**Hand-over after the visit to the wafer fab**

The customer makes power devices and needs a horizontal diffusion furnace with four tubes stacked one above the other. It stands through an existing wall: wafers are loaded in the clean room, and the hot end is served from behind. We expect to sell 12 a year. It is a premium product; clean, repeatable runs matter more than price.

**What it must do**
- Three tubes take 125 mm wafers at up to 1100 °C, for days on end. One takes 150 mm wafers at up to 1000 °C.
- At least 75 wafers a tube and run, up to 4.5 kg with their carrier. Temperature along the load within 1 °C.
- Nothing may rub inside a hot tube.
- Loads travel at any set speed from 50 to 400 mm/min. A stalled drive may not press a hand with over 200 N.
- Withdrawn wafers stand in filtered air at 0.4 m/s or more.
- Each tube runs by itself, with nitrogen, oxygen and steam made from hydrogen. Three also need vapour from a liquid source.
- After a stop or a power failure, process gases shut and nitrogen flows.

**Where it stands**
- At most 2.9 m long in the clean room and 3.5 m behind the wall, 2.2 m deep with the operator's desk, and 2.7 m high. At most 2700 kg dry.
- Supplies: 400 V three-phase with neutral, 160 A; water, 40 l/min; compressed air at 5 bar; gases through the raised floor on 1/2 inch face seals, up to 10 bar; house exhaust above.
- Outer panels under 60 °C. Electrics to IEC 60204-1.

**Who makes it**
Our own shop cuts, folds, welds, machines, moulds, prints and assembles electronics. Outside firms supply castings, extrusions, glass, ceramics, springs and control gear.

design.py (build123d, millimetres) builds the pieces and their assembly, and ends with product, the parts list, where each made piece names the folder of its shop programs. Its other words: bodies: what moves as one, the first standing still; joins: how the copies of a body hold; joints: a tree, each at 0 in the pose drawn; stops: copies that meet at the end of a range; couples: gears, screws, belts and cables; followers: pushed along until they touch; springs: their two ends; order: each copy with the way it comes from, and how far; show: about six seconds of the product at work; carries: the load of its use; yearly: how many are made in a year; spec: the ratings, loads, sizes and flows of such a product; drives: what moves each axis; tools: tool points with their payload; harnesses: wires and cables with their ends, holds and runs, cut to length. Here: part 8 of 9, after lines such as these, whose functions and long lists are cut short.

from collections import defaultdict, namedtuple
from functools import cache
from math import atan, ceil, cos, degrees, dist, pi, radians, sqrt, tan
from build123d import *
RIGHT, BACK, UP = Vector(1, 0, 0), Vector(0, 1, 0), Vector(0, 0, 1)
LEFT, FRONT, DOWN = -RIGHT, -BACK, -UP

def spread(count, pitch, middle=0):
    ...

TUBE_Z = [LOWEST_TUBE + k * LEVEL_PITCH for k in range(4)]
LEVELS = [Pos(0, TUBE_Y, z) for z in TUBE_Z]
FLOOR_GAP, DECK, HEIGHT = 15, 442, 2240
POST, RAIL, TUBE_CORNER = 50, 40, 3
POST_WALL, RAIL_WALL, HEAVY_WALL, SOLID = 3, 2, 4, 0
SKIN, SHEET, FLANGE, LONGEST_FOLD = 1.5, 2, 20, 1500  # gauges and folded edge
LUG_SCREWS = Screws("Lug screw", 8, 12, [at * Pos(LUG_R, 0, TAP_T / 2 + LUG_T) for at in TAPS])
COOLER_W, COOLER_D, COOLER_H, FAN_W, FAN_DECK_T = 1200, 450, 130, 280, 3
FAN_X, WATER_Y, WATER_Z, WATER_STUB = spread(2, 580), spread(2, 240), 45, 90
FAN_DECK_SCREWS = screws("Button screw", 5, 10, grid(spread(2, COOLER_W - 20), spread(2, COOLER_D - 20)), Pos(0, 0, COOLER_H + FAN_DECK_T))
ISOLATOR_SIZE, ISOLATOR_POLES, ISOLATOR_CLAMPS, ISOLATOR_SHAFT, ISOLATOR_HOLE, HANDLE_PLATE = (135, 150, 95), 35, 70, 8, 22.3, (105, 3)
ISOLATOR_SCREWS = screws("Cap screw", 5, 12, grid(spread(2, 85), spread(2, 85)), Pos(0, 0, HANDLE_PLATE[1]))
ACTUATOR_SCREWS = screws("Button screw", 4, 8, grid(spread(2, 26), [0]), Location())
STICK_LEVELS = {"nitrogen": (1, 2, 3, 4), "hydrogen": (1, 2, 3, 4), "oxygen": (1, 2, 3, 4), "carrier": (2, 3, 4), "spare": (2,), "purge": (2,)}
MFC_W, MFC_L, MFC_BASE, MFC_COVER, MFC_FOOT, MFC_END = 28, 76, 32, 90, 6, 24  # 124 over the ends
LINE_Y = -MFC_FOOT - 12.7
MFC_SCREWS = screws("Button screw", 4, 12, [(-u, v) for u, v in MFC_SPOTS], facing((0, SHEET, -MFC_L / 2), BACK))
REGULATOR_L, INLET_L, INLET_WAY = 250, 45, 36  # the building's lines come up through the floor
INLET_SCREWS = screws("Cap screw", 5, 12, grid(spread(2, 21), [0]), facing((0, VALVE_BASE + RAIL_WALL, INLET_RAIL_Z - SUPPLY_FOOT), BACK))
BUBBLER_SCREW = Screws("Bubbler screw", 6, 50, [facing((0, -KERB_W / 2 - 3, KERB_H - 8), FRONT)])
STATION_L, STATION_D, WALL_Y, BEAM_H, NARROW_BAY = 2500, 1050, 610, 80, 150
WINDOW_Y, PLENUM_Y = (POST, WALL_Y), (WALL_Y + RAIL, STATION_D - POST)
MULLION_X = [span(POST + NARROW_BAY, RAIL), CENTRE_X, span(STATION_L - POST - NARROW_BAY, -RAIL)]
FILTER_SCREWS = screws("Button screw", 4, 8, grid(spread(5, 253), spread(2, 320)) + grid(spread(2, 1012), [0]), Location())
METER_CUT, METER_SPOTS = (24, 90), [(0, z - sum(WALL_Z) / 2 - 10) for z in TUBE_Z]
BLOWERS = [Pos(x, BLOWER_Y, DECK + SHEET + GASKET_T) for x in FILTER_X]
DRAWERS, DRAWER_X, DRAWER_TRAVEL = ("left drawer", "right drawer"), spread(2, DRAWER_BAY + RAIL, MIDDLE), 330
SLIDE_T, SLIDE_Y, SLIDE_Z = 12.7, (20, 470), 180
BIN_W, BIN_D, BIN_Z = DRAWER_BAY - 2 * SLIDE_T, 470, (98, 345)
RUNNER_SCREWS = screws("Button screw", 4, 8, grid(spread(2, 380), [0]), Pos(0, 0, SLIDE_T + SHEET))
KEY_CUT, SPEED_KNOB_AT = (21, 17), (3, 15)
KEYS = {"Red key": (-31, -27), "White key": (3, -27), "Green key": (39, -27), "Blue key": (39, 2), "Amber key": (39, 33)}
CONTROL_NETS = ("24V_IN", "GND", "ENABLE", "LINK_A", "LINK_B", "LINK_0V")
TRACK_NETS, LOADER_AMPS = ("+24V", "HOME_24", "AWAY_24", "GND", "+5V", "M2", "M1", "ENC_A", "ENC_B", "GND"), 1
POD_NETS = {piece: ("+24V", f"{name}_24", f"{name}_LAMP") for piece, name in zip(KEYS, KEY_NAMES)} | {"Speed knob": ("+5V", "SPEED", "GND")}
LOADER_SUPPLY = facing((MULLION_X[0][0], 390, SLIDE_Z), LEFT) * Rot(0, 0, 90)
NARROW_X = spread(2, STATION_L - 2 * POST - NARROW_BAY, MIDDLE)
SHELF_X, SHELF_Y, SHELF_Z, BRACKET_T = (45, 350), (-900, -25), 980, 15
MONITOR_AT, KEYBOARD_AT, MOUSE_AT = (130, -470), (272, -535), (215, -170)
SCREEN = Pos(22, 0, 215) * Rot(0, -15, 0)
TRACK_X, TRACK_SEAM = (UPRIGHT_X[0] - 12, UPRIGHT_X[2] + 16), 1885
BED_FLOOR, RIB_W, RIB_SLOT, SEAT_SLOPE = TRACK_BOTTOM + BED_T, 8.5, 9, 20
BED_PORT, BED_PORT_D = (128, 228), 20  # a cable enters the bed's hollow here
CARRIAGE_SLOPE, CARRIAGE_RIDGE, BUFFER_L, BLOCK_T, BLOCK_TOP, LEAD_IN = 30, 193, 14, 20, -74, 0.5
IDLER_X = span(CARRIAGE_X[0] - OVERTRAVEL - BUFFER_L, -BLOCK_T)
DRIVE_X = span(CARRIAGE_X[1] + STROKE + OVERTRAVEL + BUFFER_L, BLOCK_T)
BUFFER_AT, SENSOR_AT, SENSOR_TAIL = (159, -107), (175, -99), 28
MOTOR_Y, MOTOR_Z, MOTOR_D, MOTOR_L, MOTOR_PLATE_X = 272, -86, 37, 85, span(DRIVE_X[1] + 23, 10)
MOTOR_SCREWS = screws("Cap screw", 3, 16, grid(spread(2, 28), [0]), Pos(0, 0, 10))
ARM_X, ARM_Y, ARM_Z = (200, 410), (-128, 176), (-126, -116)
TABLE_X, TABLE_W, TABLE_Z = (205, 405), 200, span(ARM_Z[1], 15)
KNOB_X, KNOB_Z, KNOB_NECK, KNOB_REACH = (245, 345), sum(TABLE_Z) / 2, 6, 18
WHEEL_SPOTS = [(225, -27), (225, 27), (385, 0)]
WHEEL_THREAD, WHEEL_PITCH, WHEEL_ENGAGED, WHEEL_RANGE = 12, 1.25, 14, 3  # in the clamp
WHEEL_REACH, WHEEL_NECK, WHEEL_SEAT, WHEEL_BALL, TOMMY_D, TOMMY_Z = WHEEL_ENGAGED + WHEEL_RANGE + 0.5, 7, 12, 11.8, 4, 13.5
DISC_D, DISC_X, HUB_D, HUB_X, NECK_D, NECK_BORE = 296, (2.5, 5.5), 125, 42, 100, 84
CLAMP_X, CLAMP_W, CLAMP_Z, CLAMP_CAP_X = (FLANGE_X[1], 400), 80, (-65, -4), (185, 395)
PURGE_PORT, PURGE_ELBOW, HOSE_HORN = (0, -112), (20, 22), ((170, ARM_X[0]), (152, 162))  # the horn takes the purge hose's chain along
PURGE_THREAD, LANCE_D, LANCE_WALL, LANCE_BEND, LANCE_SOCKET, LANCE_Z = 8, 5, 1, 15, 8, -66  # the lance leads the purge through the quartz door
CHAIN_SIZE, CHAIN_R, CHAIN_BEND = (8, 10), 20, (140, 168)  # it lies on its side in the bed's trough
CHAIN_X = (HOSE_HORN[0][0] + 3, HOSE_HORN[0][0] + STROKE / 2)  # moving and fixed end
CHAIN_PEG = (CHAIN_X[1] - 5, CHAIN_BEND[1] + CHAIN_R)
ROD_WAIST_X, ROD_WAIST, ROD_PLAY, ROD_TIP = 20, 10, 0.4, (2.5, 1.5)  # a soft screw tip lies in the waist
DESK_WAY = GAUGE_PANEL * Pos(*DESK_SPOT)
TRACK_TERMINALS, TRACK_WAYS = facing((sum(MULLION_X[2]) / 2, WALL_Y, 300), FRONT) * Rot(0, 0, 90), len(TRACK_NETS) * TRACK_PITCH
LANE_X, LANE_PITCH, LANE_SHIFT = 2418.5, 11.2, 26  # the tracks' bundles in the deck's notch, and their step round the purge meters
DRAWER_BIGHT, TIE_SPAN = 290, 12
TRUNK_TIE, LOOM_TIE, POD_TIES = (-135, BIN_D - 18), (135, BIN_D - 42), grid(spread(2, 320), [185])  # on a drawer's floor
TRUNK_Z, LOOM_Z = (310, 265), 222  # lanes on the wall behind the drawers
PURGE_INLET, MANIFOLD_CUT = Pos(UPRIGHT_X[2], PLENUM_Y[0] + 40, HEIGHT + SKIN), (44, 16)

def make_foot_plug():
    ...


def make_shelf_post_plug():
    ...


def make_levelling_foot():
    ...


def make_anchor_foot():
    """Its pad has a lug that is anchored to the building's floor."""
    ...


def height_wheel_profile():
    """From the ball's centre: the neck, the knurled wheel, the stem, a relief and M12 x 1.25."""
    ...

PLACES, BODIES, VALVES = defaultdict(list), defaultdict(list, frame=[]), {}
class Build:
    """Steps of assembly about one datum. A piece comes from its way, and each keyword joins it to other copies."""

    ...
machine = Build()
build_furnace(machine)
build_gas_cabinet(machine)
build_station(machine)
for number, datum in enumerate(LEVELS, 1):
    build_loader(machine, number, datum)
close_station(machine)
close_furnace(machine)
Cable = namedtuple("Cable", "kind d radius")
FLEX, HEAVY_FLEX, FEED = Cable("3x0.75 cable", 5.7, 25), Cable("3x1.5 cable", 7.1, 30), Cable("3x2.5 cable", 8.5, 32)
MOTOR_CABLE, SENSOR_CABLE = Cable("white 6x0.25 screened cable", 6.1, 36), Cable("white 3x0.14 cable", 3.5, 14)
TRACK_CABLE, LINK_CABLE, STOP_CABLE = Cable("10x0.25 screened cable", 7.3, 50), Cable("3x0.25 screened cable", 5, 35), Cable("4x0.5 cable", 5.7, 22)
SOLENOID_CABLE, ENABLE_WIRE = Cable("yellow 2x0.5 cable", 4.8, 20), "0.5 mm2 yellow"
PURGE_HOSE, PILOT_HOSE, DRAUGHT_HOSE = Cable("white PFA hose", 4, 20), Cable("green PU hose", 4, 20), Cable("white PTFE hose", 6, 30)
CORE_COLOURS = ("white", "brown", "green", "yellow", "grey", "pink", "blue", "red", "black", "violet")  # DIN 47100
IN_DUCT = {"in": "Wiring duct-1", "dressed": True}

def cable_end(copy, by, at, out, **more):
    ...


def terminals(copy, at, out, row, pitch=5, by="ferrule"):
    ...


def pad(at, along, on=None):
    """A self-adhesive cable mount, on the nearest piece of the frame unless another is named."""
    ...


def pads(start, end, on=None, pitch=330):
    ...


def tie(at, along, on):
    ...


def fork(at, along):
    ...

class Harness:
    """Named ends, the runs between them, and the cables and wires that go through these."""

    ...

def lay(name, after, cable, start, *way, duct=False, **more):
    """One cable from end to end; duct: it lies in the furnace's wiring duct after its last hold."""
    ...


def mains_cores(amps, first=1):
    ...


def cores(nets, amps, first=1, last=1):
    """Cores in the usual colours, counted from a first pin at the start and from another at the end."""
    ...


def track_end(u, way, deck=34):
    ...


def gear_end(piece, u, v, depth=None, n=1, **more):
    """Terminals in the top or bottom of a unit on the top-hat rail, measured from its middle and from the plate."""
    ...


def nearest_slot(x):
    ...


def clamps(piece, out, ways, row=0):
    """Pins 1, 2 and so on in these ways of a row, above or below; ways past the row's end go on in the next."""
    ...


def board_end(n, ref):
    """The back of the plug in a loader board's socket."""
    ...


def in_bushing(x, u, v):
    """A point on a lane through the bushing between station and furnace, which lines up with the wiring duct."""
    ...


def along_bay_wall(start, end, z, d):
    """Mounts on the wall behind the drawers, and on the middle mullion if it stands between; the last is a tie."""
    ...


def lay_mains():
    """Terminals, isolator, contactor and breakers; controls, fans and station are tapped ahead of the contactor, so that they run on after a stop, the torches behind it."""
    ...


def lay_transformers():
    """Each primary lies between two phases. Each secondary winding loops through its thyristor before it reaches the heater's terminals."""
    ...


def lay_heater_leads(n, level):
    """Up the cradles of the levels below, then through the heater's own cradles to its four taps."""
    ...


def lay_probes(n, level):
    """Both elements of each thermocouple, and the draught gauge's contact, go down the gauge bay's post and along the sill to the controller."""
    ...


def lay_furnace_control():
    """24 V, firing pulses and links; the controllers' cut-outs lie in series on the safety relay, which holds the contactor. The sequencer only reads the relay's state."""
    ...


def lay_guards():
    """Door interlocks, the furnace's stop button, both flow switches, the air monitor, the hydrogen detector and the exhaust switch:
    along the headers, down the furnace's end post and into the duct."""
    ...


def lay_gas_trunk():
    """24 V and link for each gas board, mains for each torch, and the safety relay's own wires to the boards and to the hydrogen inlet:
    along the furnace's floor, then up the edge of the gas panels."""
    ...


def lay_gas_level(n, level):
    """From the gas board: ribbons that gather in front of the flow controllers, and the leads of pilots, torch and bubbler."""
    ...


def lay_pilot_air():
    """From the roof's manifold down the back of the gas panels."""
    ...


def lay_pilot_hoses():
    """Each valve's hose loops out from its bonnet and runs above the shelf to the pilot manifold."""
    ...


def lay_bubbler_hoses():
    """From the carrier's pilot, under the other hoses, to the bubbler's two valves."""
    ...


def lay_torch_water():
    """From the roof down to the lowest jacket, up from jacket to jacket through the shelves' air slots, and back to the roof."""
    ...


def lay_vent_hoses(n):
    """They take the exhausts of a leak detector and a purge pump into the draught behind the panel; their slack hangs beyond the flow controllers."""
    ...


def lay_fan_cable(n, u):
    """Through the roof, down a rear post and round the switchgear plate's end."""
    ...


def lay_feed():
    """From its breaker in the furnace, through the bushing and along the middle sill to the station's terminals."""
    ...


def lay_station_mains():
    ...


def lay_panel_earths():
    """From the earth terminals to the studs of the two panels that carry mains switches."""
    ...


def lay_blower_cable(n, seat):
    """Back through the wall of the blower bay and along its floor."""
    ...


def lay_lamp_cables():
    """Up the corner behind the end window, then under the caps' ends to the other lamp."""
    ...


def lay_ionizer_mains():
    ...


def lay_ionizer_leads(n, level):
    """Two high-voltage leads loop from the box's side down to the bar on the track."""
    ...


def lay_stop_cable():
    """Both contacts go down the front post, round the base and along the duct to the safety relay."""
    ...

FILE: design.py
def lay_track_harness(n, level):
    """Motor and limit switches; the far switch's lead lies in the bed's hollow. All go down behind the end window in a white wrap."""
    point, z, y, low = Build(level).point, TUBE_Z[n - 1], WALL_Y - SKIN - 5.7, LANE_X + LANE_PITCH * (n - 1)
    x, strip = low + LANE_SHIFT * (n > 1), track_end(spread(4, -TRACK_WAYS)[n - 1], RIGHT)
    harness = Harness(f"track {n}", f"@track {n}", {
        "motor": cable_end(f"Loader motor case-{n}", "mould", point(MOTOR_PLATE_X[1] + MOTOR_L, MOTOR_Y, MOTOR_Z), RIGHT),
        "home": cable_end(f"Limit switch-{2 * n - 1}", "lead", point(IDLER_X[1] - SENSOR_TAIL, *SENSOR_AT), LEFT),
        "away": cable_end(f"Limit switch-{2 * n}", "lead", point(DRIVE_X[0] + SENSOR_TAIL, *SENSOR_AT), RIGHT), "terminals": strip})
    riser = [*pads((x, y, z - 240), (x, y, 610), "Meter strip-1" if n == 2 else None), (x, y, 585), (low, y, 500)] if n > 1 else []
    riser.append(pad((low, y, 472), DOWN, "Meter strip-1"))
    (port_x, port_y), clear_x, floor, merge = BED_PORT, TRACK_X[1] + 17, BED_FLOOR + 2, (x, y, riser[0]["at"][2] + 24)
    harness.run("motor", point(x, MOTOR_Y, MOTOR_Z), merge, riser[0], radius=MOTOR_CABLE.radius)
    harness.run("away", point(clear_x, *SENSOR_AT), point(clear_x, SENSOR_AT[0], -150), merge, riser[0], radius=SENSOR_CABLE.radius)
    harness.run("home", point(port_x - 6, *SENSOR_AT), point(port_x - 6, port_y, SENSOR_AT[1]), point(port_x - 6, port_y, floor), point(clear_x, port_y, floor),
                point(clear_x, port_y + 10, -158), merge, riser[0], radius=SENSOR_CABLE.radius, **{"in": f"Track bed-{n}"})
    harness.run(*riser, (low, y, DECK - 5), (low, *strip["at"][1:]), "terminals", radius=45, cover="white spiral")

    def on_pins(*rows):
        return [[TRACK_NETS[pin - 1], str(k), str(pin), colour, LOADER_AMPS if pin in (6, 7) else 0.02] for k, (pin, colour) in enumerate(rows, 1)]

    harness.cable(MOTOR_CABLE, "motor", "terminals", cores=on_pins(*zip(range(5, 11), CORE_COLOURS)))
    for label, pin in (("home", 2), ("away", 3)):
        harness.cable(SENSOR_CABLE, label, "terminals", cores=on_pins((1, "brown"), (4, "blue"), (pin, "black")))


def lay_purge_hoses(n, level):
    """From the roof's manifold to the meter; then to the head through the chain in the bed's trough."""
    point, meter, z, x = Build(level).point, PLACES["Purge meter"][n - 1], TUBE_Z[n - 1], PURGE_INLET.position.X + spread(4, 9)[n - 1]
    (meter_x, _, meter_z), y, upright = meter.position, PURGE_INLET.position.Y, PLENUM_Y[0] + 2.2
    down = [(x, y, 2170), (x, upright, 2110), *pads((x, upright, 2070), (x, upright, z + 200)), (x, upright, z + 160)] if n < 4 else [(x, y, z + 160)]
    lay(f"purge supply {n}", "Purge manifold-1", PURGE_HOSE, cable_end("Purge manifold-1", "fitting", (x, y, PURGE_INLET.position.Z - 20), DOWN), *down,
        (meter_x, y, z + 70), (meter_x, y, meter_z), cable_end(f"Purge meter-{n}", "fitting", (meter * Pos(0, 0, -25)).position, BACK))

    outlet, arm, edge, port = (meter * Pos(0, -METER_CUT[1] / 2 - 4, 4)).position, f"Loader arm-{n}", ARM_X[0] - 2.2, DISC_X[1] + PURGE_ELBOW[0]
    (front, rear), high = spread(2, 2 * CHAIN_R, CHAIN_BEND[1]), BED_FLOOR + CHAIN_SIZE[1] / 2
    hose = Harness(f"purge {n}", f"@head {n}", {"meter": cable_end(f"Purge meter-{n}", "fitting", outlet, DOWN),
                                                "head": cable_end(f"Purge fitting-{n}", "fitting", point(port, PURGE_ELBOW[1], PURGE_PORT[1]), BACK)})
    bed, floor = f"Track bed-{n}", BED_FLOOR + 2.1
    trough = [pad(point(TRACK_X[1] - 8, rear, floor), LEFT, bed), *pads(*(point(x, rear - 10, floor) for x in (TRACK_X[1] - 100, CHAIN_X[1] + 110)), bed)]
    fixed, moving = {"by": f"Energy chain-{n}", "at": point(*CHAIN_PEG, high), "along": list(LEFT)}, tie(point(CHAIN_X[0] + 3, front, high), LEFT, arm)
    hose.run("meter", (outlet.X, outlet.Y, z + high), point(outlet.X, rear, high - 2), *trough, point(CHAIN_X[1] + 30, rear, high), fixed, radius=PURGE_HOSE.radius)
    hose.run(fixed, *(point(CHAIN_BEND[0] - CHAIN_R, y, high) for y in (rear, front)), moving, radius=CHAIN_R, chain=True)
    hose.run(moving, point(edge, front, high + 3), pad(point(edge, 95, sum(ARM_Z) / 2), FRONT, arm), point(edge, 60, sum(ARM_Z) / 2), point(port, 60, PURGE_PORT[1]), "head",
             radius=PURGE_HOSE.radius)
    hose.cable(PURGE_HOSE, "meter", "head")


def drawer_plug(n, ref):
    """The looms are dressed in the empty bays, and plugged in once the drawers are on their slides."""
    return board_end(n, ref) | {"after": f"@{DRAWERS[(n - 1) // 2]}"}


def drawer_loop(harness, fixed, k, way, y, d):
    """A slack bight from a tie on the wall to one on a drawer's floor; gives the latter."""
    x, wall, z = fixed["at"]
    floor, far = BIN_Z[0] + SHEET + d / 2 + 0.2, x + way.X * DRAWER_BIGHT
    moving = tie((x, y, floor), -way, f"Drawer bin-{k}") | {"after": f"@{DRAWERS[k - 1]}"}
    harness.run(fixed, (far, wall, z), (far, y, floor), moving, radius=115, cover="grey braid")
    return moving


def lay_drawer_trunk(k, x):
    """The track cables of a drawer's two loaders."""
    strip, boards = track_end(spread(2, -2 * TRACK_WAYS)[k - 1], LEFT, 24), {f"board {n}": drawer_plug(n, "J2") for n in (2 * k - 1, 2 * k)}
    trunk, (start, y, z), lane = Harness(f"drawer {k}", "Switch guard-1", {"terminals": strip, **boards}), strip["at"], TRUNK_TIE[1]
    wall = along_bay_wall(start - 240, x + TRUNK_TIE[0], TRUNK_Z[k - 1], 13.6)
    trunk.run("terminals", (start - 80, y, z), (start - 180, *wall[0]["at"][1:]), *wall, radius=60, cover="grey braid")
    moving = drawer_loop(trunk, wall[-1], k, LEFT, lane, 13.6)
    for j, (label, plug) in enumerate(boards.items()):
        trunk.run(moving, (plug["at"][0], lane, plug["at"][2]), label, radius=TRACK_CABLE.radius)
        trunk.cable(TRACK_CABLE, "terminals", label, cores=cores(TRACK_NETS, {"M1": LOADER_AMPS, "M2": LOADER_AMPS}, 1 + j * len(TRACK_NETS)))


def lay_control_loom():
    """24 V from the supply by each loader's switch to its board, the link from the sequencer, and the enable through a contact of the safety relay."""
    boards = {f"board {n}": drawer_plug(n, "J1") for n in range(1, 5)}
    switches = {f"switch {n}": terminals(f"Loader switch-{n}", (at * Pos(0, 0, -28)).position, BACK, RIGHT, 11, "spade 4.8") for n, at in enumerate(PLACES["Loader switch"], 1)}
    supply, ports = terminals("Loader supply-1", (LOADER_SUPPLY * Pos(0, -85.5, 28)).position, FRONT, UP, 7), clamps("Sequencer", UP, range(1, 13), 1)
    relay = clamps("Safety relay", UP, range(3, 8), 1)
    slot = nearest_slot(relay["at"][0])
    loom = Harness("loader control", "Loader switch panel-1", {"supply": supply, "sequencer": ports, "relay": relay, **switches, **boards})
    rail, top, z, (_, lane_y, lane_z) = MULLION_X[0][0] + 12, SLIDE_Z + RAIL / 2 + 4.2, LOOM_Z, in_bushing(0, -6, 3)
    split, joined = fork((NARROW_X[0], 140, 270), BACK), pad((rail, 510, top), BACK)
    left, right = along_bay_wall(390, DRAWER_X[0] + LOOM_TIE[0], z, 16), along_bay_wall(*(x + LOOM_TIE[0] for x in DRAWER_X), z, 11.6)
    loom.run(split, (NARROW_X[0], 170, 270), (rail, 240, top + 40), (rail, 300, top), pad((rail, 340, top), BACK), joined, cover="ties")
    loom.run("supply", (NARROW_X[0], 230, 230), (NARROW_X[0], 170, 270), split, cover="ties")
    loom.run(joined, (rail, 580, top + 4), (270, 595, z), (330, *left[0]["at"][1:]), left[0], cover="ties")
    mullion = pad((rail + 8, WALL_Y - 6.6, z + 30), RIGHT)
    in_duct = fork((slot + 130, lane_y, lane_z + 4), RIGHT)
    loom.run("sequencer", (ports["at"][0], lane_y, lane_z + 4), in_duct, radius=LINK_CABLE.radius, **IN_DUCT)
    loom.run("relay", (slot, lane_y, lane_z - 30), (slot, lane_y, lane_z + 4), in_duct, radius=12, **IN_DUCT)
    loom.run(in_duct, (-400, lane_y, lane_z), (90, lane_y, lane_z), (90, *mullion["at"][1:]), mullion, radius=LINK_CABLE.radius, **IN_DUCT)
    loom.run(mullion, (265, *mullion["at"][1:]), (345, *left[0]["at"][1:]), left[0], radius=50)
    loom.run(*left, *right[1:], radius=60, cover="grey braid")
    floor = [drawer_loop(loom, wall[-1], k, RIGHT, LOOM_TIE[1], 11.6) for k, wall in enumerate((left, right), 1)]
    for k, (switch, (board, plug)) in enumerate(zip(switches, boards.items())):
        loom.run(switch, (NARROW_X[0] - 60, 85, switches[switch]["at"][2]), (NARROW_X[0], 115, 270), split, radius=15)  # the bight lets it be plugged before it snaps in
        loom.run(floor[k // 2], (plug["at"][0], *floor[k // 2]["at"][1:]), board, radius=LINK_CABLE.radius + 5, cover="ties")
        for pole, (net, colour) in enumerate(zip(CONTROL_NETS, ("red", "black")), 1):
            for start, end in ((f"supply.{2 * k + pole}", f"{switch}.{pole}"), (f"{switch}.{2 + pole}", f"{board}.{pole}")):
                loom.wires.append([net, start, end, f"0.75 mm2 {colour}", LOADER_AMPS + 0.3])
        loom.cable(LINK_CABLE, "sequencer", board, cores=cores(CONTROL_NETS[3:], {}, 1 + 3 * k, 4))
        loom.wires.append(["ENABLE", f"relay.{2 + k}", f"{board}.3", ENABLE_WIRE, 0.02])
    loom.wires.append(["24V_IN", "supply.9", "relay.1", "0.75 mm2 red", 0.08])


def lay_pod_harness(n):
    plate, plug = PLACES["Button plate"][n - 1], board_end(n, "J3")
    point, inward, floor = Build(plate).point, -Plane(plate).z_dir, BIN_Z[0] + SHEET + 3.2
    spots = {piece: point(*spot, -28) for piece, spot in KEYS.items()} | {"Speed knob": point(*SPEED_KNOB_AT, -20)}
    harness = Harness(f"pod {n}", f"Loader board-{n}", {"board": plug} | {piece: terminals(f"{piece}-{n}", at, inward, RIGHT, by="solder") for piece, at in spots.items()})
    split, x = fork(point(10, 0, -95), inward), plate.position.X + 10
    drawer, side = divmod(n - 1, 2)
    (u, lane), way = POD_TIES[side], (RIGHT, LEFT)[side]
    harness.run(split, point(10, 0, -125), (x, lane, floor), tie((DRAWER_X[drawer] + u, lane, floor), way, f"Drawer bin-{drawer + 1}"), (plug["at"][0], lane, floor), "board", radius=18, cover="sleeve")
    for k, (piece, nets) in enumerate(POD_NETS.items()):
        harness.run(piece, point(10, 0, -82), split, radius=10)
        harness.wires += [[net, f"{piece}.{pin}", f"board.{3 * k + pin}", f"AWG26 {colour}", 0.02] for pin, (net, colour) in enumerate(zip(nets, ("red", CORE_COLOURS[k], "black")), 1)]


def lay_desk_cables():
    """Keyboard and mouse plug into the monitor; its two cords go along the shelf's arm, down the post and into the furnace."""
    screen = PLACES["Monitor"][0] * SCREEN
    down, (way_x, _, way_z) = -Plane(screen).z_dir, DESK_WAY.position

    def socket(by, y):
        return cable_end("Monitor-1", by, (screen * Pos(-24, y, -100)).position, down, row=list(BACK))

    for piece, (x, y), port in (("Keyboard", (KEYBOARD_AT[0] - 72.5, -680), -118), ("Mouse", (MOUSE_AT[0] - 55, MOUSE_AT[1]), 122)):
        end = socket("USB-A", port)
        lay(piece.lower(), "Mouse-1", Cable("USB cable", 3.2, 20), cable_end(f"{piece}-1", "lead", (x, y, SHELF_Z + 6), LEFT), (x - 60, y, SHELF_Z + 4),
            (end["at"][0] + 24, end["at"][1], SHELF_Z + 22), end, amps=0.1)
    ends = (clamps("Branch terminals", DOWN, (4, 5, 6)), gear_end("Sequencer", -6.5, 50, by="USB-C"))
    for side, cable, start, end in zip((-4, 4), (FLEX, Cable("active USB-C cable", 4.5, 25)), (socket("C13", 64), socket("USB-C", 94)), ends):
        arm, post, top, front = POST / 2 + side, side - POST / 2, SHELF_Z + cable.d / 2 + 0.2, -cable.d / 2 - 0.2
        inside = [(end["at"][0], 120, 110), (*end["at"][:2], 110)] if cable is FLEX else [in_bushing(-240, -18, -10), in_bushing(end["at"][0] + 120, -18, -10), in_bushing(end["at"][0] + 60, -6, 0), in_bushing(end["at"][0], -6, 0)]
        lay(f"monitor {start['by']}", "Cable grommet-4", cable, start, Vector(start["at"]) + down * 85, (arm, start["at"][1], top + 18), (arm, -310, top),
            *pads((arm, -270, top), (arm, -150, top), "Shelf arm-1"), (arm, -115, top), (post, -60, top), (post, front, SHELF_Z - 90), *pads((post, front, SHELF_Z - 140), (post, front, way_z + 150)),
            (post, front, way_z + 110), (way_x + side, -55, way_z + 50), (way_x + side, -55, way_z), (way_x + side, 120, way_z), *inside, end,
            **({"cores": mains_cores(0.2)} if cable is FLEX else {"amps": 0.5, "duct": True}))


def lay_cables():
    lay_mains()
    lay_transformers()
    lay_furnace_control()
    lay_guards()
    lay_gas_trunk()
    lay_pilot_air()
    lay_pilot_hoses()
    lay_bubbler_hoses()
    lay_torch_water()
    lay_vent_hoses(*STICK_LEVELS["purge"])
    lay_feed()
    lay_station_mains()
    lay_panel_earths()
    lay_lamp_cables()
    lay_control_loom()
    for n, level in enumerate(LEVELS, 1):
        lay_heater_leads(n, level)
        lay_probes(n, level)
        lay_gas_level(n, level)
        lay_pod_harness(n)
        lay_track_harness(n, level)
        lay_purge_hoses(n, level)
        lay_ionizer_leads(n, level)
    for n, (seat, u, x) in enumerate(zip(BLOWERS, FAN_X, DRAWER_X), 1):
        lay_blower_cable(n, seat)
        lay_fan_cable(n, u)
        lay_drawer_trunk(n, x)
    lay_ionizer_mains()
    lay_stop_cable()
    lay_desk_cables()


lay_cables()


# ---- Materials, finishes and what is bought

STAINLESS, WETTED, MILD, GALVANISED = "stainless steel 304", "stainless steel 316L", "steel DC01", "galvanised steel DX51D"
ALLOY, QUARTZ, CARBIDE, FIBRE, FIBRE_FELT = "aluminium 6061-T6", "quartz glass", "ceramic SiC", "ceramic fibre board", "ceramic fibre felt"
POLISHED, BRUSHED, GREY, CERAMIC = "polished stainless steel", "stainless steel", "#9a9c98 paint", "white ceramic"
SIC_GREY, WAFER_BLUE = "#4b4d52 ceramic", "#5a5a8c ceramic"
MFC = "mass flow controller 20 l/min, normally open, face seal 1/4, 15 V 4 W"
TORCH_MFC, CARRIER_MFC = (f"mass flow controller {litres} l/min, normally closed, soft start, face seal 1/4, 15 V 4 W" for litres in (20, 1))
BLOWER = "double-inlet blower 1400 m3/h at 250 Pa, external-rotor motor 230 V 450 W"
SLIDE = "ball-bearing drawer slide 450, travel 330, with stops and hold-in detent"
STOP = "emergency stop button 22, latching, two break contacts, with shroud"
LEAD_SCREW = "lead screw Tr16x4 x 2110 with turned ends and flanged bronze nut"
GEAR_MOTOR = "gear motor 37, 24 V 15 W, 250 rpm, 0.35 N m, with encoder"
PITCHES = {3: 0.5, 4: 0.7, 5: 0.8, 6: 1, 8: 1.25}


def made(folder, material, finish, **more):
    return {"folder": folder, "material": material, "finish": finish, **more}


def bought(name, finish, grams, **more):
    return {"bought": name, "finish": finish, "grams": grams, **more}


def standard(name):
    return {"bought": name, "finish": BRUSHED}


def thread(d, pitch, start, end, male=False):
    return {"male": male, "d": d, "pitch": pitch, "from": list(start), "to": list(end)}


def face_seal_threads(*ends):
    """The 9/16-18 threads of male ends on a stick's axis, each from its hexagon's height, up or down."""
    return [thread(14.29, 1.411, *((0, LINE_Y, z + way * (MFC_END - back)) for back in (15.7, 4.8)), male=True) for z, way in ends]


def tapped(row, grip):
    """The threads that a row of screws finds in a bought unit, behind what the screws hold."""
    return [thread(row.d, PITCHES[row.d], *((at * Pos(0, 0, -z)).position for z in (grip, row.length + row.d / 2))) for at in row.places]


VALVE_THREADS = [thread(14.29, 1.411, (0, LINE_Y, 12.7 - MFC_L - MFC_END), (0, LINE_Y, -MFC_L - MFC_END))]
MFC_THREADS = [*face_seal_threads((0, 1), (-MFC_L, -1)), *tapped(MFC_SCREWS, SHEET)]
PIECES = {
    "Foot plug": made("foot_plug", STAINLESS, BRUSHED),
    "Shelf post plug": made("shelf_post_plug", STAINLESS, BRUSHED),
    "Levelling foot": bought("levelling foot M16 x 50, pad 44", BRUSHED, 180, material=STAINLESS, threads=[thread(16, 2, (0, 0, 13), (0, 0, 60), male=True)]),
    "Anchor foot": bought("levelling foot M16 x 50, swivel pad 44 with a lug for a floor anchor M12", BRUSHED, 230, material=STAINLESS, threads=[thread(16, 2, (0, 0, 13), (0, 0, 60), male=True)]),
    "Lifting eye": made("lifting_eye", STAINLESS, BRUSHED),
    "Recessed pull": bought("snap-in recessed pull 118 x 46", "black plastic", 25),
    "Hinge pin leaf": bought("weld-on hinge 80, stainless, with stop", BRUSHED, 90, material=STAINLESS),
    "Hinge door leaf": bought("weld-on hinge 80, stainless, with stop", BRUSHED, 60, material=STAINLESS),
    "Door interlock": bought("magnetic door catch with coded safety switch 24 V", "red plastic", 90),
    "Interlock actuator": bought("coded actuator with armature plate for the magnetic door catch, holds 60 N", "red plastic", 50, threads=tapped(ACTUATOR_SCREWS, SKIN)),
    "Post": made("post", STAINLESS, POLISHED),
    "Furnace sill": made("furnace_sill", STAINLESS, POLISHED),
    "Control rail": made("control_rail", STAINLESS, POLISHED),
    "Furnace header": made("furnace_header", STAINLESS, POLISHED),
    "Gauge bay rail": made("gauge_bay_rail", STAINLESS, POLISHED),
    "Rear bay rail": made("rear_bay_rail", STAINLESS, POLISHED),
    "Furnace end rail": made("furnace_end_rail", STAINLESS, POLISHED),
    "Header strip": made("header_strip", STAINLESS, POLISHED),
    "Furnace floor": made("furnace_floor", STAINLESS, BRUSHED),
    "Furnace roof": made("furnace_roof", STAINLESS, BRUSHED),
    "Furnace end sheet": made("furnace_end_sheet", STAINLESS, POLISHED),
    "Heater cradle": made("heater_cradle", STAINLESS, BRUSHED),
    "Heater deck": made("heater_deck", STAINLESS, BRUSHED),
    "Furnace door": made("furnace_door", MILD, GREY),
    "Control panel": made("control_panel", MILD, GREY),
    "Switchgear cover": made("switchgear_cover", MILD, GREY),
    "Gauge panel": made("gauge_panel", MILD, GREY),
    "Furnace rear cover": made("furnace_rear_cover", MILD, GREY),
    "Scavenger face": made("scavenger_face", WETTED, POLISHED),
    "Scavenger drum": made("scavenger_drum", WETTED, POLISHED),
    "Scavenger back": made("scavenger_back", WETTED, POLISHED),
    "Scavenger duct": made("scavenger_duct", WETTED, POLISHED),
    "Damper spindle": made("damper_spindle", WETTED, BRUSHED),
    "Damper blade": made("damper_blade", WETTED, BRUSHED),
    "Damper bush": bought("flanged plain bush 8 x 10 x 5, carbon graphite", "black plastic", 1, material="graphite"),
    "Damper grommet": bought("grommet 7.6 x 16 x 5, FKM", "black rubber", 2, material="rubber FKM"),
    "Damper knob": bought("push-on pointer knob 26 for D-shaft 8 x 7, phenolic with a steel liner", "black plastic", 12, material="bakelite"),
    "Exhaust riser": made("exhaust_riser", WETTED, BRUSHED),
    "Riser bottom": made("riser_bottom", WETTED, BRUSHED),
    "Port plate": made("port_plate", WETTED, POLISHED),
    "Wing screw": bought("wing screw DIN 316 M5 x 8, stainless", BRUSHED, 8, material=STAINLESS, threads=[thread(5, 0.8, (0, 0, 0), (0, 0, -8), male=True)]),
    "Pressure gauge": bought("differential pressure gauge 0 to 125 Pa, dial 120, with low-draught contact", "light grey plastic", 450),
    "Heater coil": made("heater_coil", "kanthal FeCrAl", "steel"),
    "Spacer row": bought("row of interlocking alumina coil spacers for wire 8, pitch 20", CERAMIC, 950, material="ceramic Al2O3"),
    "Coil tap": made("coil_tap", "kanthal FeCrAl", BRUSHED),
    "Lug screw": bought("socket screw M8 x 14 with captive conical spring washer DIN 6900-5, A4", BRUSHED, 14, material=STAINLESS, threads=[thread(8, 1.25, (0, 0, 0), (0, 0, -LUG_SCREWS.length), male=True)]),
    "Heater insulation": made("heater_insulation", FIBRE, CERAMIC),
    "Heater blanket": bought("needled ceramic fibre blanket 10 x 1200 x 1600, 96 kg/m3, 1260 C", CERAMIC, 1850, material=FIBRE_FELT),
    "Heater shell": made("heater_shell", STAINLESS, BRUSHED),
    "Heater strap": made("heater_strap", STAINLESS, BRUSHED, flexible=True),
    "End block 225": made("end_block_225", FIBRE, CERAMIC),
    "End block 196": made("end_block_196", FIBRE, CERAMIC),
    "Tube collar 225": bought("soft ceramic fibre rope 10 x 1480, 1260 C, in a silica braid", CERAMIC, 60, material=FIBRE_FELT),
    "Tube collar 196": bought("soft ceramic fibre rope 10 x 1300, 1260 C, in a silica braid", CERAMIC, 52, material=FIBRE_FELT),
    "Quartz tube": made("quartz_tube", QUARTZ, "clear"),
    "Polysilicon tube": bought("polysilicon process tube 180 x 196 x 2080, with a ground ball S35", "#55585e ceramic", 21700, material="crystal silicon"),
    "Thermocouple": bought("duplex type R spike thermocouple, alumina sheath 6 x 80", CERAMIC, 60, material="ceramic Al2O3"),
    "Transformer": bought("heater transformer 18 kVA, loss 450 W, 400 V to three windings 35, 100 and 35 V, 105 A", "dark grey paint", 105000, material="steel"),
    "Switchgear plate": made("switchgear_plate", GALVANISED, "zinc steel"),
    "Gear stay": made("gear_stay", STAINLESS, BRUSHED),
    "Top-hat rail": bought("top-hat rail EN 60715 35 x 7.5 x 608", "zinc steel", 200, material="steel"),
    "Short top-hat rail": bought("top-hat rail EN 60715 35 x 7.5 x 403", "zinc steel", 130, material="steel"),
    "End clamp": bought("screw end clamp for top-hat rail 35, 10 wide", "grey plastic", 13, material="PA6"),
    "Wiring duct": bought("slotted wiring duct 60 x 60 x 1740", "grey plastic", 880),
    "Heater breakers": bought("four circuit breakers 2-pole 50 A, curve D, 400 V, on a comb busbar with its feed block", "white plastic", 1300),
    "Main contactor": bought("contactor 3-pole 160 A, 400 V, coil 24 V", "dark grey plastic", 2300),
    "Thyristor unit": bought("three-zone zero-crossing thyristor switch 125 A on heat sink with two fans 24 V 3.5 W and a thermal trip at 95 C, "
                             "with a full-range semiconductor fuse gS 125 A in each zone, input 24 V", "black paint", 5600),
    "Control supply": bought("power supply 230 V to 24 V 480 W", "aluminium", 1100),
    "Safety relay": bought("modular safety relay 24 V: base unit, two input modules with sensor supplies and a force-guided contact expander, push-in plugs at 3.5", "yellow plastic", 650),
    "Sequencer": bought("programmable recipe controller 24 V 15 W", "dark grey plastic", 600),
    "Mains terminals": bought("terminal block 6-way 70 mm2: three phases, neutral and two bridged earth ways", "grey plastic", 950),
    "Control terminals": bought("distribution block 24 V 20 A, feed 6 mm2, ten pairs of push-in clamps fused at 2 A and four at 6 A", "grey plastic", 320),
    "Branch terminals": bought("twelve three-tier terminals 2.5 mm2 for 230 V, push-in, with bridges and earth ways", "grey plastic", 240),
    "Auxiliary breakers": bought("four circuit breakers 1P+N, 230 V: 6, 8, 6 and 16 A, the last with a 30 mA residual-current trip, each with its own feed, with neutral comb and earth terminals", "white plastic", 560),
    "Temperature controller": bought("three-zone temperature controller 192 x 96 with separate over-temperature cut-out, type R inputs, 24 V 15 W", "black plastic", 950),

    "Main isolator": bought("main isolator 3-pole 160 A, 400 V, for panel mounting, with terminal shrouds", "dark grey plastic", 1700, threads=tapped(ISOLATOR_SCREWS, HANDLE_PLATE[1] + SKIN)),
    "Isolator handle": bought("lockable rotary handle for a main isolator, plate 105 x 105, shaft 8 square", "red plastic", 220),
    "Air monitor": bought("air flow and temperature monitor 24 V, probe 10 x 140, two switching outputs", "grey plastic", 120),
    "Cooler": bought("finned water coil 1200 x 450, 30 kW at 30 l/min, stubs 25.4, with flow switch 24 V", "aluminium", 32000, material="aluminium", threads=tapped(FAN_DECK_SCREWS, FAN_DECK_T)),
    "Fan deck": made("fan_deck", "aluminium 5052-H32", "aluminium"),
    "Fan case": bought("axial fan 280 x 80 with guard, external-rotor motor 230 V 120 W", "black paint", 1700),
    "Fan rotor": bought("axial fan 280 x 80 with guard, external-rotor motor 230 V 120 W", "black paint", 700),
    "Gas rail": made("gas_rail", STAINLESS, POLISHED),
    "Gas header": made("gas_header", STAINLESS, POLISHED),
    "Gas end rail": made("gas_end_rail", STAINLESS, POLISHED),
    "Gas joint rail": made("gas_joint_rail", STAINLESS, POLISHED),
    "Inlet rail": made("inlet_rail", STAINLESS, POLISHED),
    "Gas bulkhead": made("gas_bulkhead", STAINLESS, POLISHED),
    "Gas shelf": made("gas_shelf", STAINLESS, POLISHED),
    "Gas floor": made("gas_floor", STAINLESS, BRUSHED),
    "Hand hole cover": made("hand_hole_cover", STAINLESS, BRUSHED),
    "Gas roof": made("gas_roof", STAINLESS, BRUSHED),
    "Exhaust collar": made("exhaust_collar", STAINLESS, BRUSHED),
    "Hydrogen detector": bought("hydrogen detector 24 V with alarm relay", "yellow plastic", 250),
    "Exhaust switch": bought("differential pressure switch 10 to 100 Pa, 24 V, for panel mounting", "grey plastic", 150),
    "Gas base cover": made("gas_base_cover", MILD, GREY),
    "Gas rear cover": made("gas_rear_cover", MILD, GREY),
    "Gas end cover": made("gas_end_cover", MILD, GREY),
    "Gas door": made("gas_door", MILD, GREY),
    "Gas door pane": bought("toughened glass 720 x 1660 x 5, edges ground, with glazing tape", "clear", 15100, material="glass"),
    "Gas door seal": bought("self-adhesive lip seal 10 x 5, EPDM, 5.2 m", "black rubber", 155, material="rubber EPDM"),
    "End cover seal": bought("self-adhesive lip seal 10 x 5, EPDM, 2.15 m", "black rubber", 64, material="rubber EPDM"),
    "Gas panel": made("gas_panel", STAINLESS, POLISHED),
    "Flow controller base": bought(MFC, BRUSHED, 750, material=WETTED, threads=MFC_THREADS),
    "Flow controller cover": bought(MFC, "black paint", 250),
    "Torch gas controller base": bought(TORCH_MFC, BRUSHED, 750, material=WETTED, threads=MFC_THREADS),
    "Torch gas controller cover": bought(TORCH_MFC, "black paint", 250),
    "Carrier controller base": bought(CARRIER_MFC, BRUSHED, 750, material=WETTED, threads=MFC_THREADS),
    "Carrier controller cover": bought(CARRIER_MFC, "black paint", 250),
    "Gas valve": bought("bellows valve 1/4, air to open, normally closed, 316L", BRUSHED, 380, material=WETTED, threads=VALVE_THREADS),
    "Nitrogen valve": bought("bellows valve 1/4, air to close, normally open, 316L", BRUSHED, 380, material=WETTED, threads=VALVE_THREADS),
    "Outlet gland": bought("face seal 1/4 female: long gland, nut and gasket, 316L", BRUSHED, 40, material=WETTED, threads=[thread(14.29, 1.411, (0, 0, -12.7), (0, 0, 0))]),
    "Check valve": bought("check valve 1/4, face seal female to weld end, 316L", BRUSHED, 60, material=WETTED, threads=[thread(14.29, 1.411, (0, 0, -12.7), (0, 0, 0))]),
    "Blanking cap": bought("face seal 1/4 cap, 316L", BRUSHED, 30, material=WETTED, threads=[thread(14.29, 1.411, (0, 0, -12.7), (0, 0, 0))]),
    "Male connector": bought("face seal 1/4 male weld connector with a restrictor orifice 1.0, 316L", BRUSHED, 25, material=WETTED, threads=[thread(14.29, 1.411, (0, 0, MFC_END - 15.7), (0, 0, MFC_END - 4.8), male=True)]),
    "Inlet gland": bought("face seal 1/2 female: gland and nut, 316L", BRUSHED, 85, material=WETTED, threads=[thread(22.23, 1.814, (0, 0, INLET_L), (0, 0, INLET_L + 14.2))]),
    "Gas regulator": bought("point-of-use gas stick 1/2, 316L: shut-off valve, regulator 10 to 2 bar, gauge and filter", BRUSHED, 1600, material=WETTED, threads=tapped(INLET_SCREWS, RAIL_WALL)),
    "Hydrogen regulator": bought("point-of-use gas stick 1/2 for hydrogen, 316L: shut-off valve, encapsulated solenoid valve 24 V 8 W, normally closed, regulator 10 to 2 bar, gauge and filter",
                                 BRUSHED, 1950, material=WETTED, threads=tapped(INLET_SCREWS, RAIL_WALL)),
    "Weld elbow": bought("butt-weld elbow 1/4, 316L", BRUSHED, 18, material=WETTED),
    "Weld tee": bought("butt-weld tee 1/4, 316L", BRUSHED, 19, material=WETTED),
    "Inlet line": made("inlet_line", WETTED, POLISHED),
    "Nitrogen line": made("nitrogen_line", WETTED, POLISHED),
    "Purge line": made("purge_line", WETTED, POLISHED),
    "Oxygen line": made("oxygen_line", WETTED, POLISHED),
    "Hydrogen line": made("hydrogen_line", WETTED, POLISHED),
    "Carrier line": made("carrier_line", WETTED, POLISHED),
    "Vapour hose": bought("PFA tube 6.35 x 4.57, cut to length", "white plastic", 12, material="PFA"),
    "Supply riser": made("supply_riser", WETTED, POLISHED),
    "Carrier riser": made("carrier_riser", WETTED, POLISHED),
    "Single riser": made("single_riser", WETTED, POLISHED),
    "Riser plug": made("riser_plug", WETTED, POLISHED),
    "Vent flange": made("vent_flange", WETTED, BRUSHED),
    "Vent union": bought("hose end 1/4 with swivel nut, on a weld connector, 316L", BRUSHED, 90, material=WETTED),
    "Gas board": made("gas_board", "FR4", "green plastic"),
    "Board holder": bought("snap track for a board 100 x 160, PVC, with end stops and push rivets", "white plastic", 60, material="PVC"),
    "Pilot manifold": bought("manifold of six venting solenoid pilots 24 V 1 W, 5 bar, the first with two outlets", "light grey plastic", 260),
    "Torch chamber": made("torch_chamber", QUARTZ, "clear"),
    "Ball joint clamp": bought("pinch clamp for ball joint S35, nickel alloy 625, with silica cloth pads and lock screw", BRUSHED, 75, material="nickel alloy 625"),
    "Nozzle sleeve": made("nozzle_sleeve", STAINLESS, BRUSHED),
    "Nozzle seal": bought("soft ceramic fibre rope 12 x 240, 1260 C, in a silica braid", CERAMIC, 14, material=FIBRE_FELT),
    "Torch heater": bought("torch housing with water jacket 3 kW, ignition heater 230 V 400 W with thermostat and thermal fuse, and a flame safeguard 24 V "
                           "whose contact lies in series with a 750 C limiter, on a stand that adjusts by 5 each way", BRUSHED, 5600),
    "Water manifold": bought("panel manifold for cooling water, supply and return 12.7 to hose 9.5, with flow switch 3 l/min, 24 V", BRUSHED, 650),
    "Torch union": bought("PFA reducing union 10 to 6.35, with grip rings", "white plastic", 18, material="PFA"),
    "Torch check valve": bought("PFA check valve 10 to 6.35, opens at 0.03 bar, with grip rings", "white plastic", 22, material="PFA"),
    "Torch cap": bought("PFA cap 10, with grip ring", "white plastic", 9, material="PFA"),
    "Bubbler": bought("quartz bubbler 500 ml in its thermostat, 24 V 60 W, with air-operated PFA inlet and outlet valves, normally closed", "light grey paint", 4700),
    "Bubbler kerb": made("bubbler_kerb", WETTED, BRUSHED),
    "Bubbler screw": bought("knurled thumb screw DIN 653 M6x50, stainless", BRUSHED, 28, material=STAINLESS, threads=[thread(6, 1, (0, 0, 0), (0, 0, -BUBBLER_SCREW.length), male=True)]),
    "Shelf post": made("shelf_post", STAINLESS, POLISHED),
    "Back post": made("back_post", STAINLESS, POLISHED),
    "Back mullion": made("back_mullion", STAINLESS, POLISHED),
    "Front rail": made("front_rail", STAINLESS, POLISHED),
    "Back rail": made("back_rail", STAINLESS, POLISHED),
    "Station joint rail": made("station_joint_rail", STAINLESS, POLISHED),
    "Station end rail": made("station_end_rail", STAINLESS, POLISHED),
    "Middle sill": made("middle_sill", STAINLESS, POLISHED),
    "Wall beam": made("wall_beam", STAINLESS, POLISHED),
    "Mullion": made("mullion", STAINLESS, POLISHED),
    "Terminal mullion": made("terminal_mullion", STAINLESS, POLISHED),
    "Plenum post": made("plenum_post", STAINLESS, POLISHED),
    "Upright": made("upright", STAINLESS, POLISHED),
    "Wall rail": made("wall_rail", STAINLESS, POLISHED),
    "Deck rail": made("deck_rail", STAINLESS, POLISHED),
    "Deck bearer": made("deck_bearer", STAINLESS, POLISHED),
    "Slide rail": made("slide_rail", STAINLESS, POLISHED),
    "Ceiling bar": made("ceiling_bar", STAINLESS, POLISHED),
    "Narrow strip": made("narrow_strip", STAINLESS, POLISHED),
    "Base strip": made("base_strip", STAINLESS, POLISHED),
    "Tall strip": made("tall_strip", STAINLESS, POLISHED),
    "Blower bay floor": made("blower_bay_floor", STAINLESS, BRUSHED),
    "Blower bay wall": made("blower_bay_wall", STAINLESS, BRUSHED),
    "Base side sheet": made("base_side_sheet", STAINLESS, BRUSHED),
    "Plenum side sheet": made("plenum_side_sheet", STAINLESS, BRUSHED),
    "Plenum roof": made("plenum_roof", STAINLESS, BRUSHED),
    "Plenum floor": made("plenum_floor", STAINLESS, BRUSHED),
    "Blower gasket": made("blower_gasket", "foam", "black rubber"),
    "Blower case": bought(BLOWER, "zinc steel", 9000, material="steel"),
    "Blower impeller": bought(BLOWER, "zinc steel", 5000, material="steel"),
    "Station back cover": made("station_back_cover", MILD, GREY),
    "Back cover rib": made("back_cover_rib", MILD, GREY),
    "Back cover gasket": bought("self-adhesive closed-cell foam strip 15 x 5, 8 m", "black rubber", 80, material="foam"),
    "Prefilter": bought("prefilter G4 900 x 290 in snap-in grille", "light grey plastic", 900),
    "Intake guard": made("intake_guard", MILD, GREY),
    "Filter panel": made("filter_panel", STAINLESS, POLISHED),
    "Filter grid": made("filter_grid", STAINLESS, "aluminium"),
    "HEPA filter": bought("HEPA filter H14 1034 x 342 x 70 with gasket, aluminium frame", "white paint", 3600, material="aluminium", threads=tapped(FILTER_SCREWS, SKIN)),
    "Wall filler": made("wall_filler", STAINLESS, POLISHED),
    "Meter strip": made("meter_strip", STAINLESS, POLISHED),
    "Purge meter": bought("nitrogen flow meter 0 to 10 l/min with two needle valves", "aluminium", 150),
    "Front deck panel": made("front_deck_panel", STAINLESS, POLISHED),
    "Rear deck panel": made("rear_deck_panel", STAINLESS, POLISHED),
    "Ceiling grille": bought("egg-crate light louvre 590 x 555 x 12, metallised", "#5c5a54 plastic", 600),
    "Lamp cap": made("lamp_cap", STAINLESS, POLISHED),
    "Lamp tray": made("lamp_tray", STAINLESS, POLISHED),
    "Lamp": bought("twin fluorescent batten 230 V 2 x 30 W", "white plastic", 1400),
    "Drawer front": made("drawer_front", MILD, GREY),
    "Drawer bin": made("drawer_bin", GALVANISED, "zinc steel"),
    "Slide channel": bought(SLIDE, "zinc steel", 330, material="steel"),
    "Slide runner": bought(SLIDE, "zinc steel", 250, material="steel", threads=tapped(RUNNER_SCREWS, SHEET)),
    "Control pod": made("control_pod", "ABS", "#8f9196 plastic"),
    "Button plate": made("button_plate", "aluminium 5052-H32", "#45423c paint"),
    "Red key": bought("lit push button 24 x 20, 24 V, red (stop)", "#c0303a plastic", 9),
    "White key": bought("lit push button 24 x 20, 24 V, white (out)", "white plastic", 9),
    "Green key": bought("lit push button 24 x 20, 24 V, green (in)", "#2f8f62 plastic", 9),
    "Blue key": bought("lit push button 24 x 20, 24 V, blue (automatic)", "#4a4fa8 plastic", 9),
    "Amber key": bought("lit push button 24 x 20, 24 V, amber (alarm reset)", "#b08a74 plastic", 9),
    "Speed knob": bought("snap-in potentiometer 10k with knob 40", "black plastic", 35),
    "Plate screw": bought("TAPPING 2.9x9.5", BRUSHED, 0.8),
    "Thumb screw": bought("knurled thumb screw DIN 653 M3 x 8, stainless", BRUSHED, 3, material=STAINLESS, threads=[thread(3, 0.5, (0, 0, 0), (0, 0, -8), male=True)]),
    "Loader board": made("loader_board", "FR4", "green plastic"),
    "Loader board holder": bought("snap track for a board 120 x 90, PVC, with end stops and push rivets", "white plastic", 42, material="PVC"),
    "Loader supply": bought("enclosed power supply 230 V to 24 V 150 W, four outputs", "aluminium", 700),
    "Supply shroud": made("supply_shroud", "ABS V0", "grey plastic"),
    "Loader switch panel": made("loader_switch_panel", MILD, GREY),
    "Mains switch panel": made("mains_switch_panel", MILD, GREY),
    "Loader switch": bought("snap-in rocker switch 2-pole 10 A, 56 x 28", "black plastic", 20),
    "Mains switch": bought("snap-in rocker circuit breaker 230 V 10 A, lit", "#6e1c16 plastic", 45),
    "Switch guard": made("switch_guard", "acrylic", "clear"),
    "Switch shroud": made("switch_shroud", "ABS V0", "grey plastic"),
    "Base end panel": made("base_end_panel", MILD, GREY),
    "Plenum end panel": made("plenum_end_panel", MILD, GREY),
    "End window": made("end_window", "acrylic", "clear"),
    "Service socket": bought("twin service socket 250 V 15 A with plate 115 x 72", "#c9bd98 plastic", 90),
    "Stop plate": made("stop_plate", STAINLESS, BRUSHED),
    "Stop shroud": bought(STOP, "#f0a800 plastic", 70),
    "Stop button": bought(STOP, "red plastic", 15),
    "Binder holder": made("binder_holder", "acrylic", "clear"),
    "Sheet holder": made("sheet_holder", "acrylic", "clear"),
    "Shelf bracket": made("shelf_bracket", STAINLESS, POLISHED),
    "Shelf arm": made("shelf_arm", STAINLESS, POLISHED),
    "Arm cap": bought("ribbed insert for square tube 40 x 2, PE", "grey plastic", 9, material="HDPE"),
    "Operator shelf": made("operator_shelf", STAINLESS, POLISHED),
    "Shelf rib": made("shelf_rib", STAINLESS, POLISHED),
    "Monitor": bought("15 inch flat monitor on its stand, 230 V 25 W", "black plastic", 3300),
    "Keyboard": bought("keyboard 450 x 145", "black plastic", 700),
    "Mouse": bought("mouse", "black plastic", 90),
    "Track bed": made("track_bed", "aluminium 6063-T6", "aluminium"),
    "Track spacer": made("track_spacer", STAINLESS, POLISHED),
    "Guide shaft": made("guide_shaft", "hardened shaft steel", "steel"),
    "Rear guide shaft": made("rear_guide_shaft", "hardened shaft steel", "steel"),
    "Carriage": made("carriage", ALLOY, "aluminium"),
    "Ball bushing": bought("open self-aligning linear ball bushing 20 x 32 x 45, rated 2500 N, with wipers", "steel", 90, material="steel"),
    "Lead screw": bought(LEAD_SCREW, "steel", 2600, material="steel"),
    "Lead nut": bought(LEAD_SCREW, "bronze", 140, material="bronze"),
    "Bearing inner ring": bought("BEARING 6000", "steel", 6),
    "Bearing outer ring": bought("BEARING 6000", "steel", 13),
    "Wave washer": bought("wave spring washer 25.7 x 20.5 for bearing 6000, 60 N at 1 mm", "steel", 1, material="spring steel"),
    "Idler block": made("idler_block", ALLOY, "aluminium"),
    "Drive block": made("drive_block", ALLOY, "aluminium"),
    "Buffer": bought("polyurethane buffer 12 x 14 with stud M4 x 8", "black plastic", 4, threads=[thread(4, 0.7, (0, 0, 0), (0, 0, -8), male=True)]),
    "Limit switch": bought("inductive proximity switch M8 x 1, 24 V, range 4 on aluminium as on steel, with lock nut", BRUSHED, 20, threads=[thread(8, 1, (0, 0, 12), (0, 0, -BLOCK_T), male=True)]),
    "Motor plate": made("motor_plate", ALLOY, "aluminium"),
    "Loader motor case": bought(GEAR_MOTOR, "steel", 330, material="steel", threads=tapped(MOTOR_SCREWS, 10)),
    "Loader motor shaft": bought(GEAR_MOTOR, "steel", 10, material="steel"),
    "Screw pulley": bought("toothed pulley, pitch 2, 48 teeth, bore 10", "aluminium", 22, material="aluminium", threads=[thread(3, 0.5, (0, 10, 15.5), (0, 5, 15.5))]),
    "Motor pulley": bought("toothed pulley, pitch 2, 24 teeth, bore 6", "aluminium", 8, material="aluminium", threads=[thread(3, 0.5, (0, 8, 15.5), (0, 3, 15.5))]),
    "Toothed belt": bought("toothed belt, pitch 2, 152 x 9", "black rubber", 3, material="rubber"),
    "Energy chain": bought("energy chain 10 x 8, inside 7 x 5, radius 20, 1025 long, with end links", "black plastic", 60, material="PA6"),
    "Track cover": made("track_cover", STAINLESS, POLISHED),
    "Drive cover": made("drive_cover", STAINLESS, POLISHED),
    "Track end": made("track_end", STAINLESS, POLISHED),
    "Ionizer bracket": made("ionizer_bracket", STAINLESS, POLISHED),
    "Ionizer box": bought("ionizer controller 230 V 10 W, 7 kV", "#d8d2c2 paint", 1900),
    "Ionizer switches": bought("ionizer controller 230 V 10 W, 7 kV", "black plastic", 30),
    "Ionizer bar": bought("pair of ionizing bars 7 kV, current-limited, 20 x 18, 1570 and 300 long, with plug link", "light grey plastic", 600),
    "Loader arm": made("loader_arm", STAINLESS, POLISHED),
    "Knob bar": made("knob_bar", STAINLESS, POLISHED),
    "Side knob": made("side_knob", "stainless steel 303", POLISHED, threads=[thread(5, 0.8, (0, 0, -22), (0, 0, -40), male=True)]),
    "Adjusting plate": made("adjusting_plate", ALLOY, "aluminium", threads=[thread(5, 0.8, (x, -TABLE_W / 2, KNOB_Z), (x, KNOB_REACH - TABLE_W / 2, KNOB_Z)) for x in KNOB_X]),
    "Height wheel": made("height_wheel", "stainless steel 303", POLISHED, threads=[thread(WHEEL_THREAD, WHEEL_PITCH, *((0, 0, height_wheel_profile()[k][1]) for k in (-3, -1)), male=True)]),
    "Paddle clamp": made("paddle_clamp", ALLOY, "aluminium", threads=[thread(WHEEL_THREAD, WHEEL_PITCH, (*spot, CLAMP_Z[0]), (*spot, CLAMP_Z[0] + WHEEL_REACH)) for spot in WHEEL_SPOTS]),
    "Clamp cap": made("clamp_cap", ALLOY, "aluminium"),
    "Head flange": made("head_flange", STAINLESS, POLISHED),
    "Door neck": made("door_neck", STAINLESS, POLISHED),
    "Door hub": made("door_hub", STAINLESS, POLISHED),
    "Door disc": made("door_disc", WETTED, POLISHED),
    "Purge fitting": bought("elbow purge fitting M8 with check valve and a grip ring for tube 5, PEEK", "black plastic", 15, material="PEEK", threads=[thread(PURGE_THREAD, 1.25, (0, 0, 0), (0, 0, -4), male=True)]),
    "Purge lance": made("purge_lance", QUARTZ, "clear"),
    "Head shell": made("head_shell", STAINLESS, POLISHED),
    "Head cone": made("head_cone", STAINLESS, POLISHED),
    "Tube door": made("tube_door", QUARTZ, "clear"),
    "Door rod": made("door_rod", QUARTZ, "clear"),
    "Rod screw": bought("set screw M4 x 8 with PEEK tip and locking patch, stainless", BRUSHED, 0.5, material=STAINLESS, threads=[thread(4, 0.7, (0, 0, 0), (0, 0, ROD_TIP[1] - 8), male=True)]),
    "Door spring": made("door_spring", STAINLESS, BRUSHED),
    "Paddle": bought("one-piece cantilever paddle, recrystallised SiC, 1955 long, shank 44 square, for 5 kg at 1250 C", SIC_GREY, 4950, material=CARBIDE),
    "Boat 125": made("boat_125", CARBIDE, SIC_GREY),
    "Boat 150": made("boat_150", CARBIDE, SIC_GREY),
    "Wafer lot 125": bought("load of 50 silicon wafers 125", WAFER_BLUE, 880, material="crystal silicon", prop=True),
    "Wafer lot 150": bought("load of 50 silicon wafers 150", WAFER_BLUE, 1380, material="crystal silicon", prop=True),
    "Cable grommet": bought("grommet 19 x 25 x 2, EPDM", "black rubber", 4, material="rubber EPDM"),
    "Cable bushing": bought("grommet 28 x 32 for a wall of 9.5, EPDM", "black rubber", 8, material="rubber EPDM"),
    "Trunk grommet": bought("grommet 34 x 40 x 2, EPDM", "black rubber", 5, material="rubber EPDM"),
    "Mains gland": bought("cable gland M50 with lock nut and strain relief, for the mains cable", "grey plastic", 90, material="PA6"),
    "Hose clip": bought("pipe clip 12.5 with push rivet, PA6", "white plastic", 2, material="PA6"),
    "Earth stud": bought("earthing weld stud M6 x 14 with nut, stainless", BRUSHED, 7, material=STAINLESS),
    "Purge manifold": bought("panel manifold for nitrogen, inlet 1/4 inch, four push-in outlets 4", "light grey plastic", 40),
    "Air manifold": bought("snap-in bulkhead manifold for air, 1/4 inch tube to four hoses 4", "black plastic", 30),
    "Station terminals": bought("terminal strip 132 long, spring clamps to 2.5 mm2, with bridges and earth bar", "grey plastic", 260),
    "Track terminals": bought("terminal strip 146 long, 40 ways at 3.5, push-in clamps to 1.5 mm2", "grey plastic", 210),
    "Button screw M4x8": standard("ISO7380 M4x8"),
    "Button screw M4x10": standard("ISO7380 M4x10"),
    "Button screw M4x12": standard("ISO7380 M4x12"),
    "Button screw M5x10": standard("ISO7380 M5x10"),
    "Button screw M8x16": standard("ISO7380 M8x16"),
    "Cap screw M3x16": standard("ISO4762 M3x16"),
    "Cap screw M4x16": standard("ISO4762 M4x16"),
    "Cap screw M5x12": standard("ISO4762 M5x12"),
    "Cap screw M6x10": standard("ISO4762 M6x10"),
    "Cap screw M6x20": standard("ISO4762 M6x20"),
    "Cap screw M6x25": standard("ISO4762 M6x25"),
    "Cap screw M6x30": standard("ISO4762 M6x30"),
    "Cap screw M8x12": standard("ISO4762 M8x12"),
    "Cap screw M10x25": standard("ISO4762 M10x25"),
    "Flat screw M5x35": standard("ISO10642 M5x35"),
    "Set screw M3x4": standard("ISO4026 M3x4"),
    "Set screw M4x6": standard("ISO4026 M4x6"),
}

if __name__ == "__main__":
    assembly = Compound(children=[
        *[at * make_foot_plug() for at in PLACES["Foot plug"]],  # Foot plug
        *[at * make_shelf_post_plug() for at in PLACES["Shelf post plug"]],  # Shelf post plug
        *[at * make_levelling_foot() for at in PLACES["Levelling foot"]],  # Levelling foot
        *[at * make_anchor_foot() for at in PLACES["Anchor foot"]],  # Anchor foot
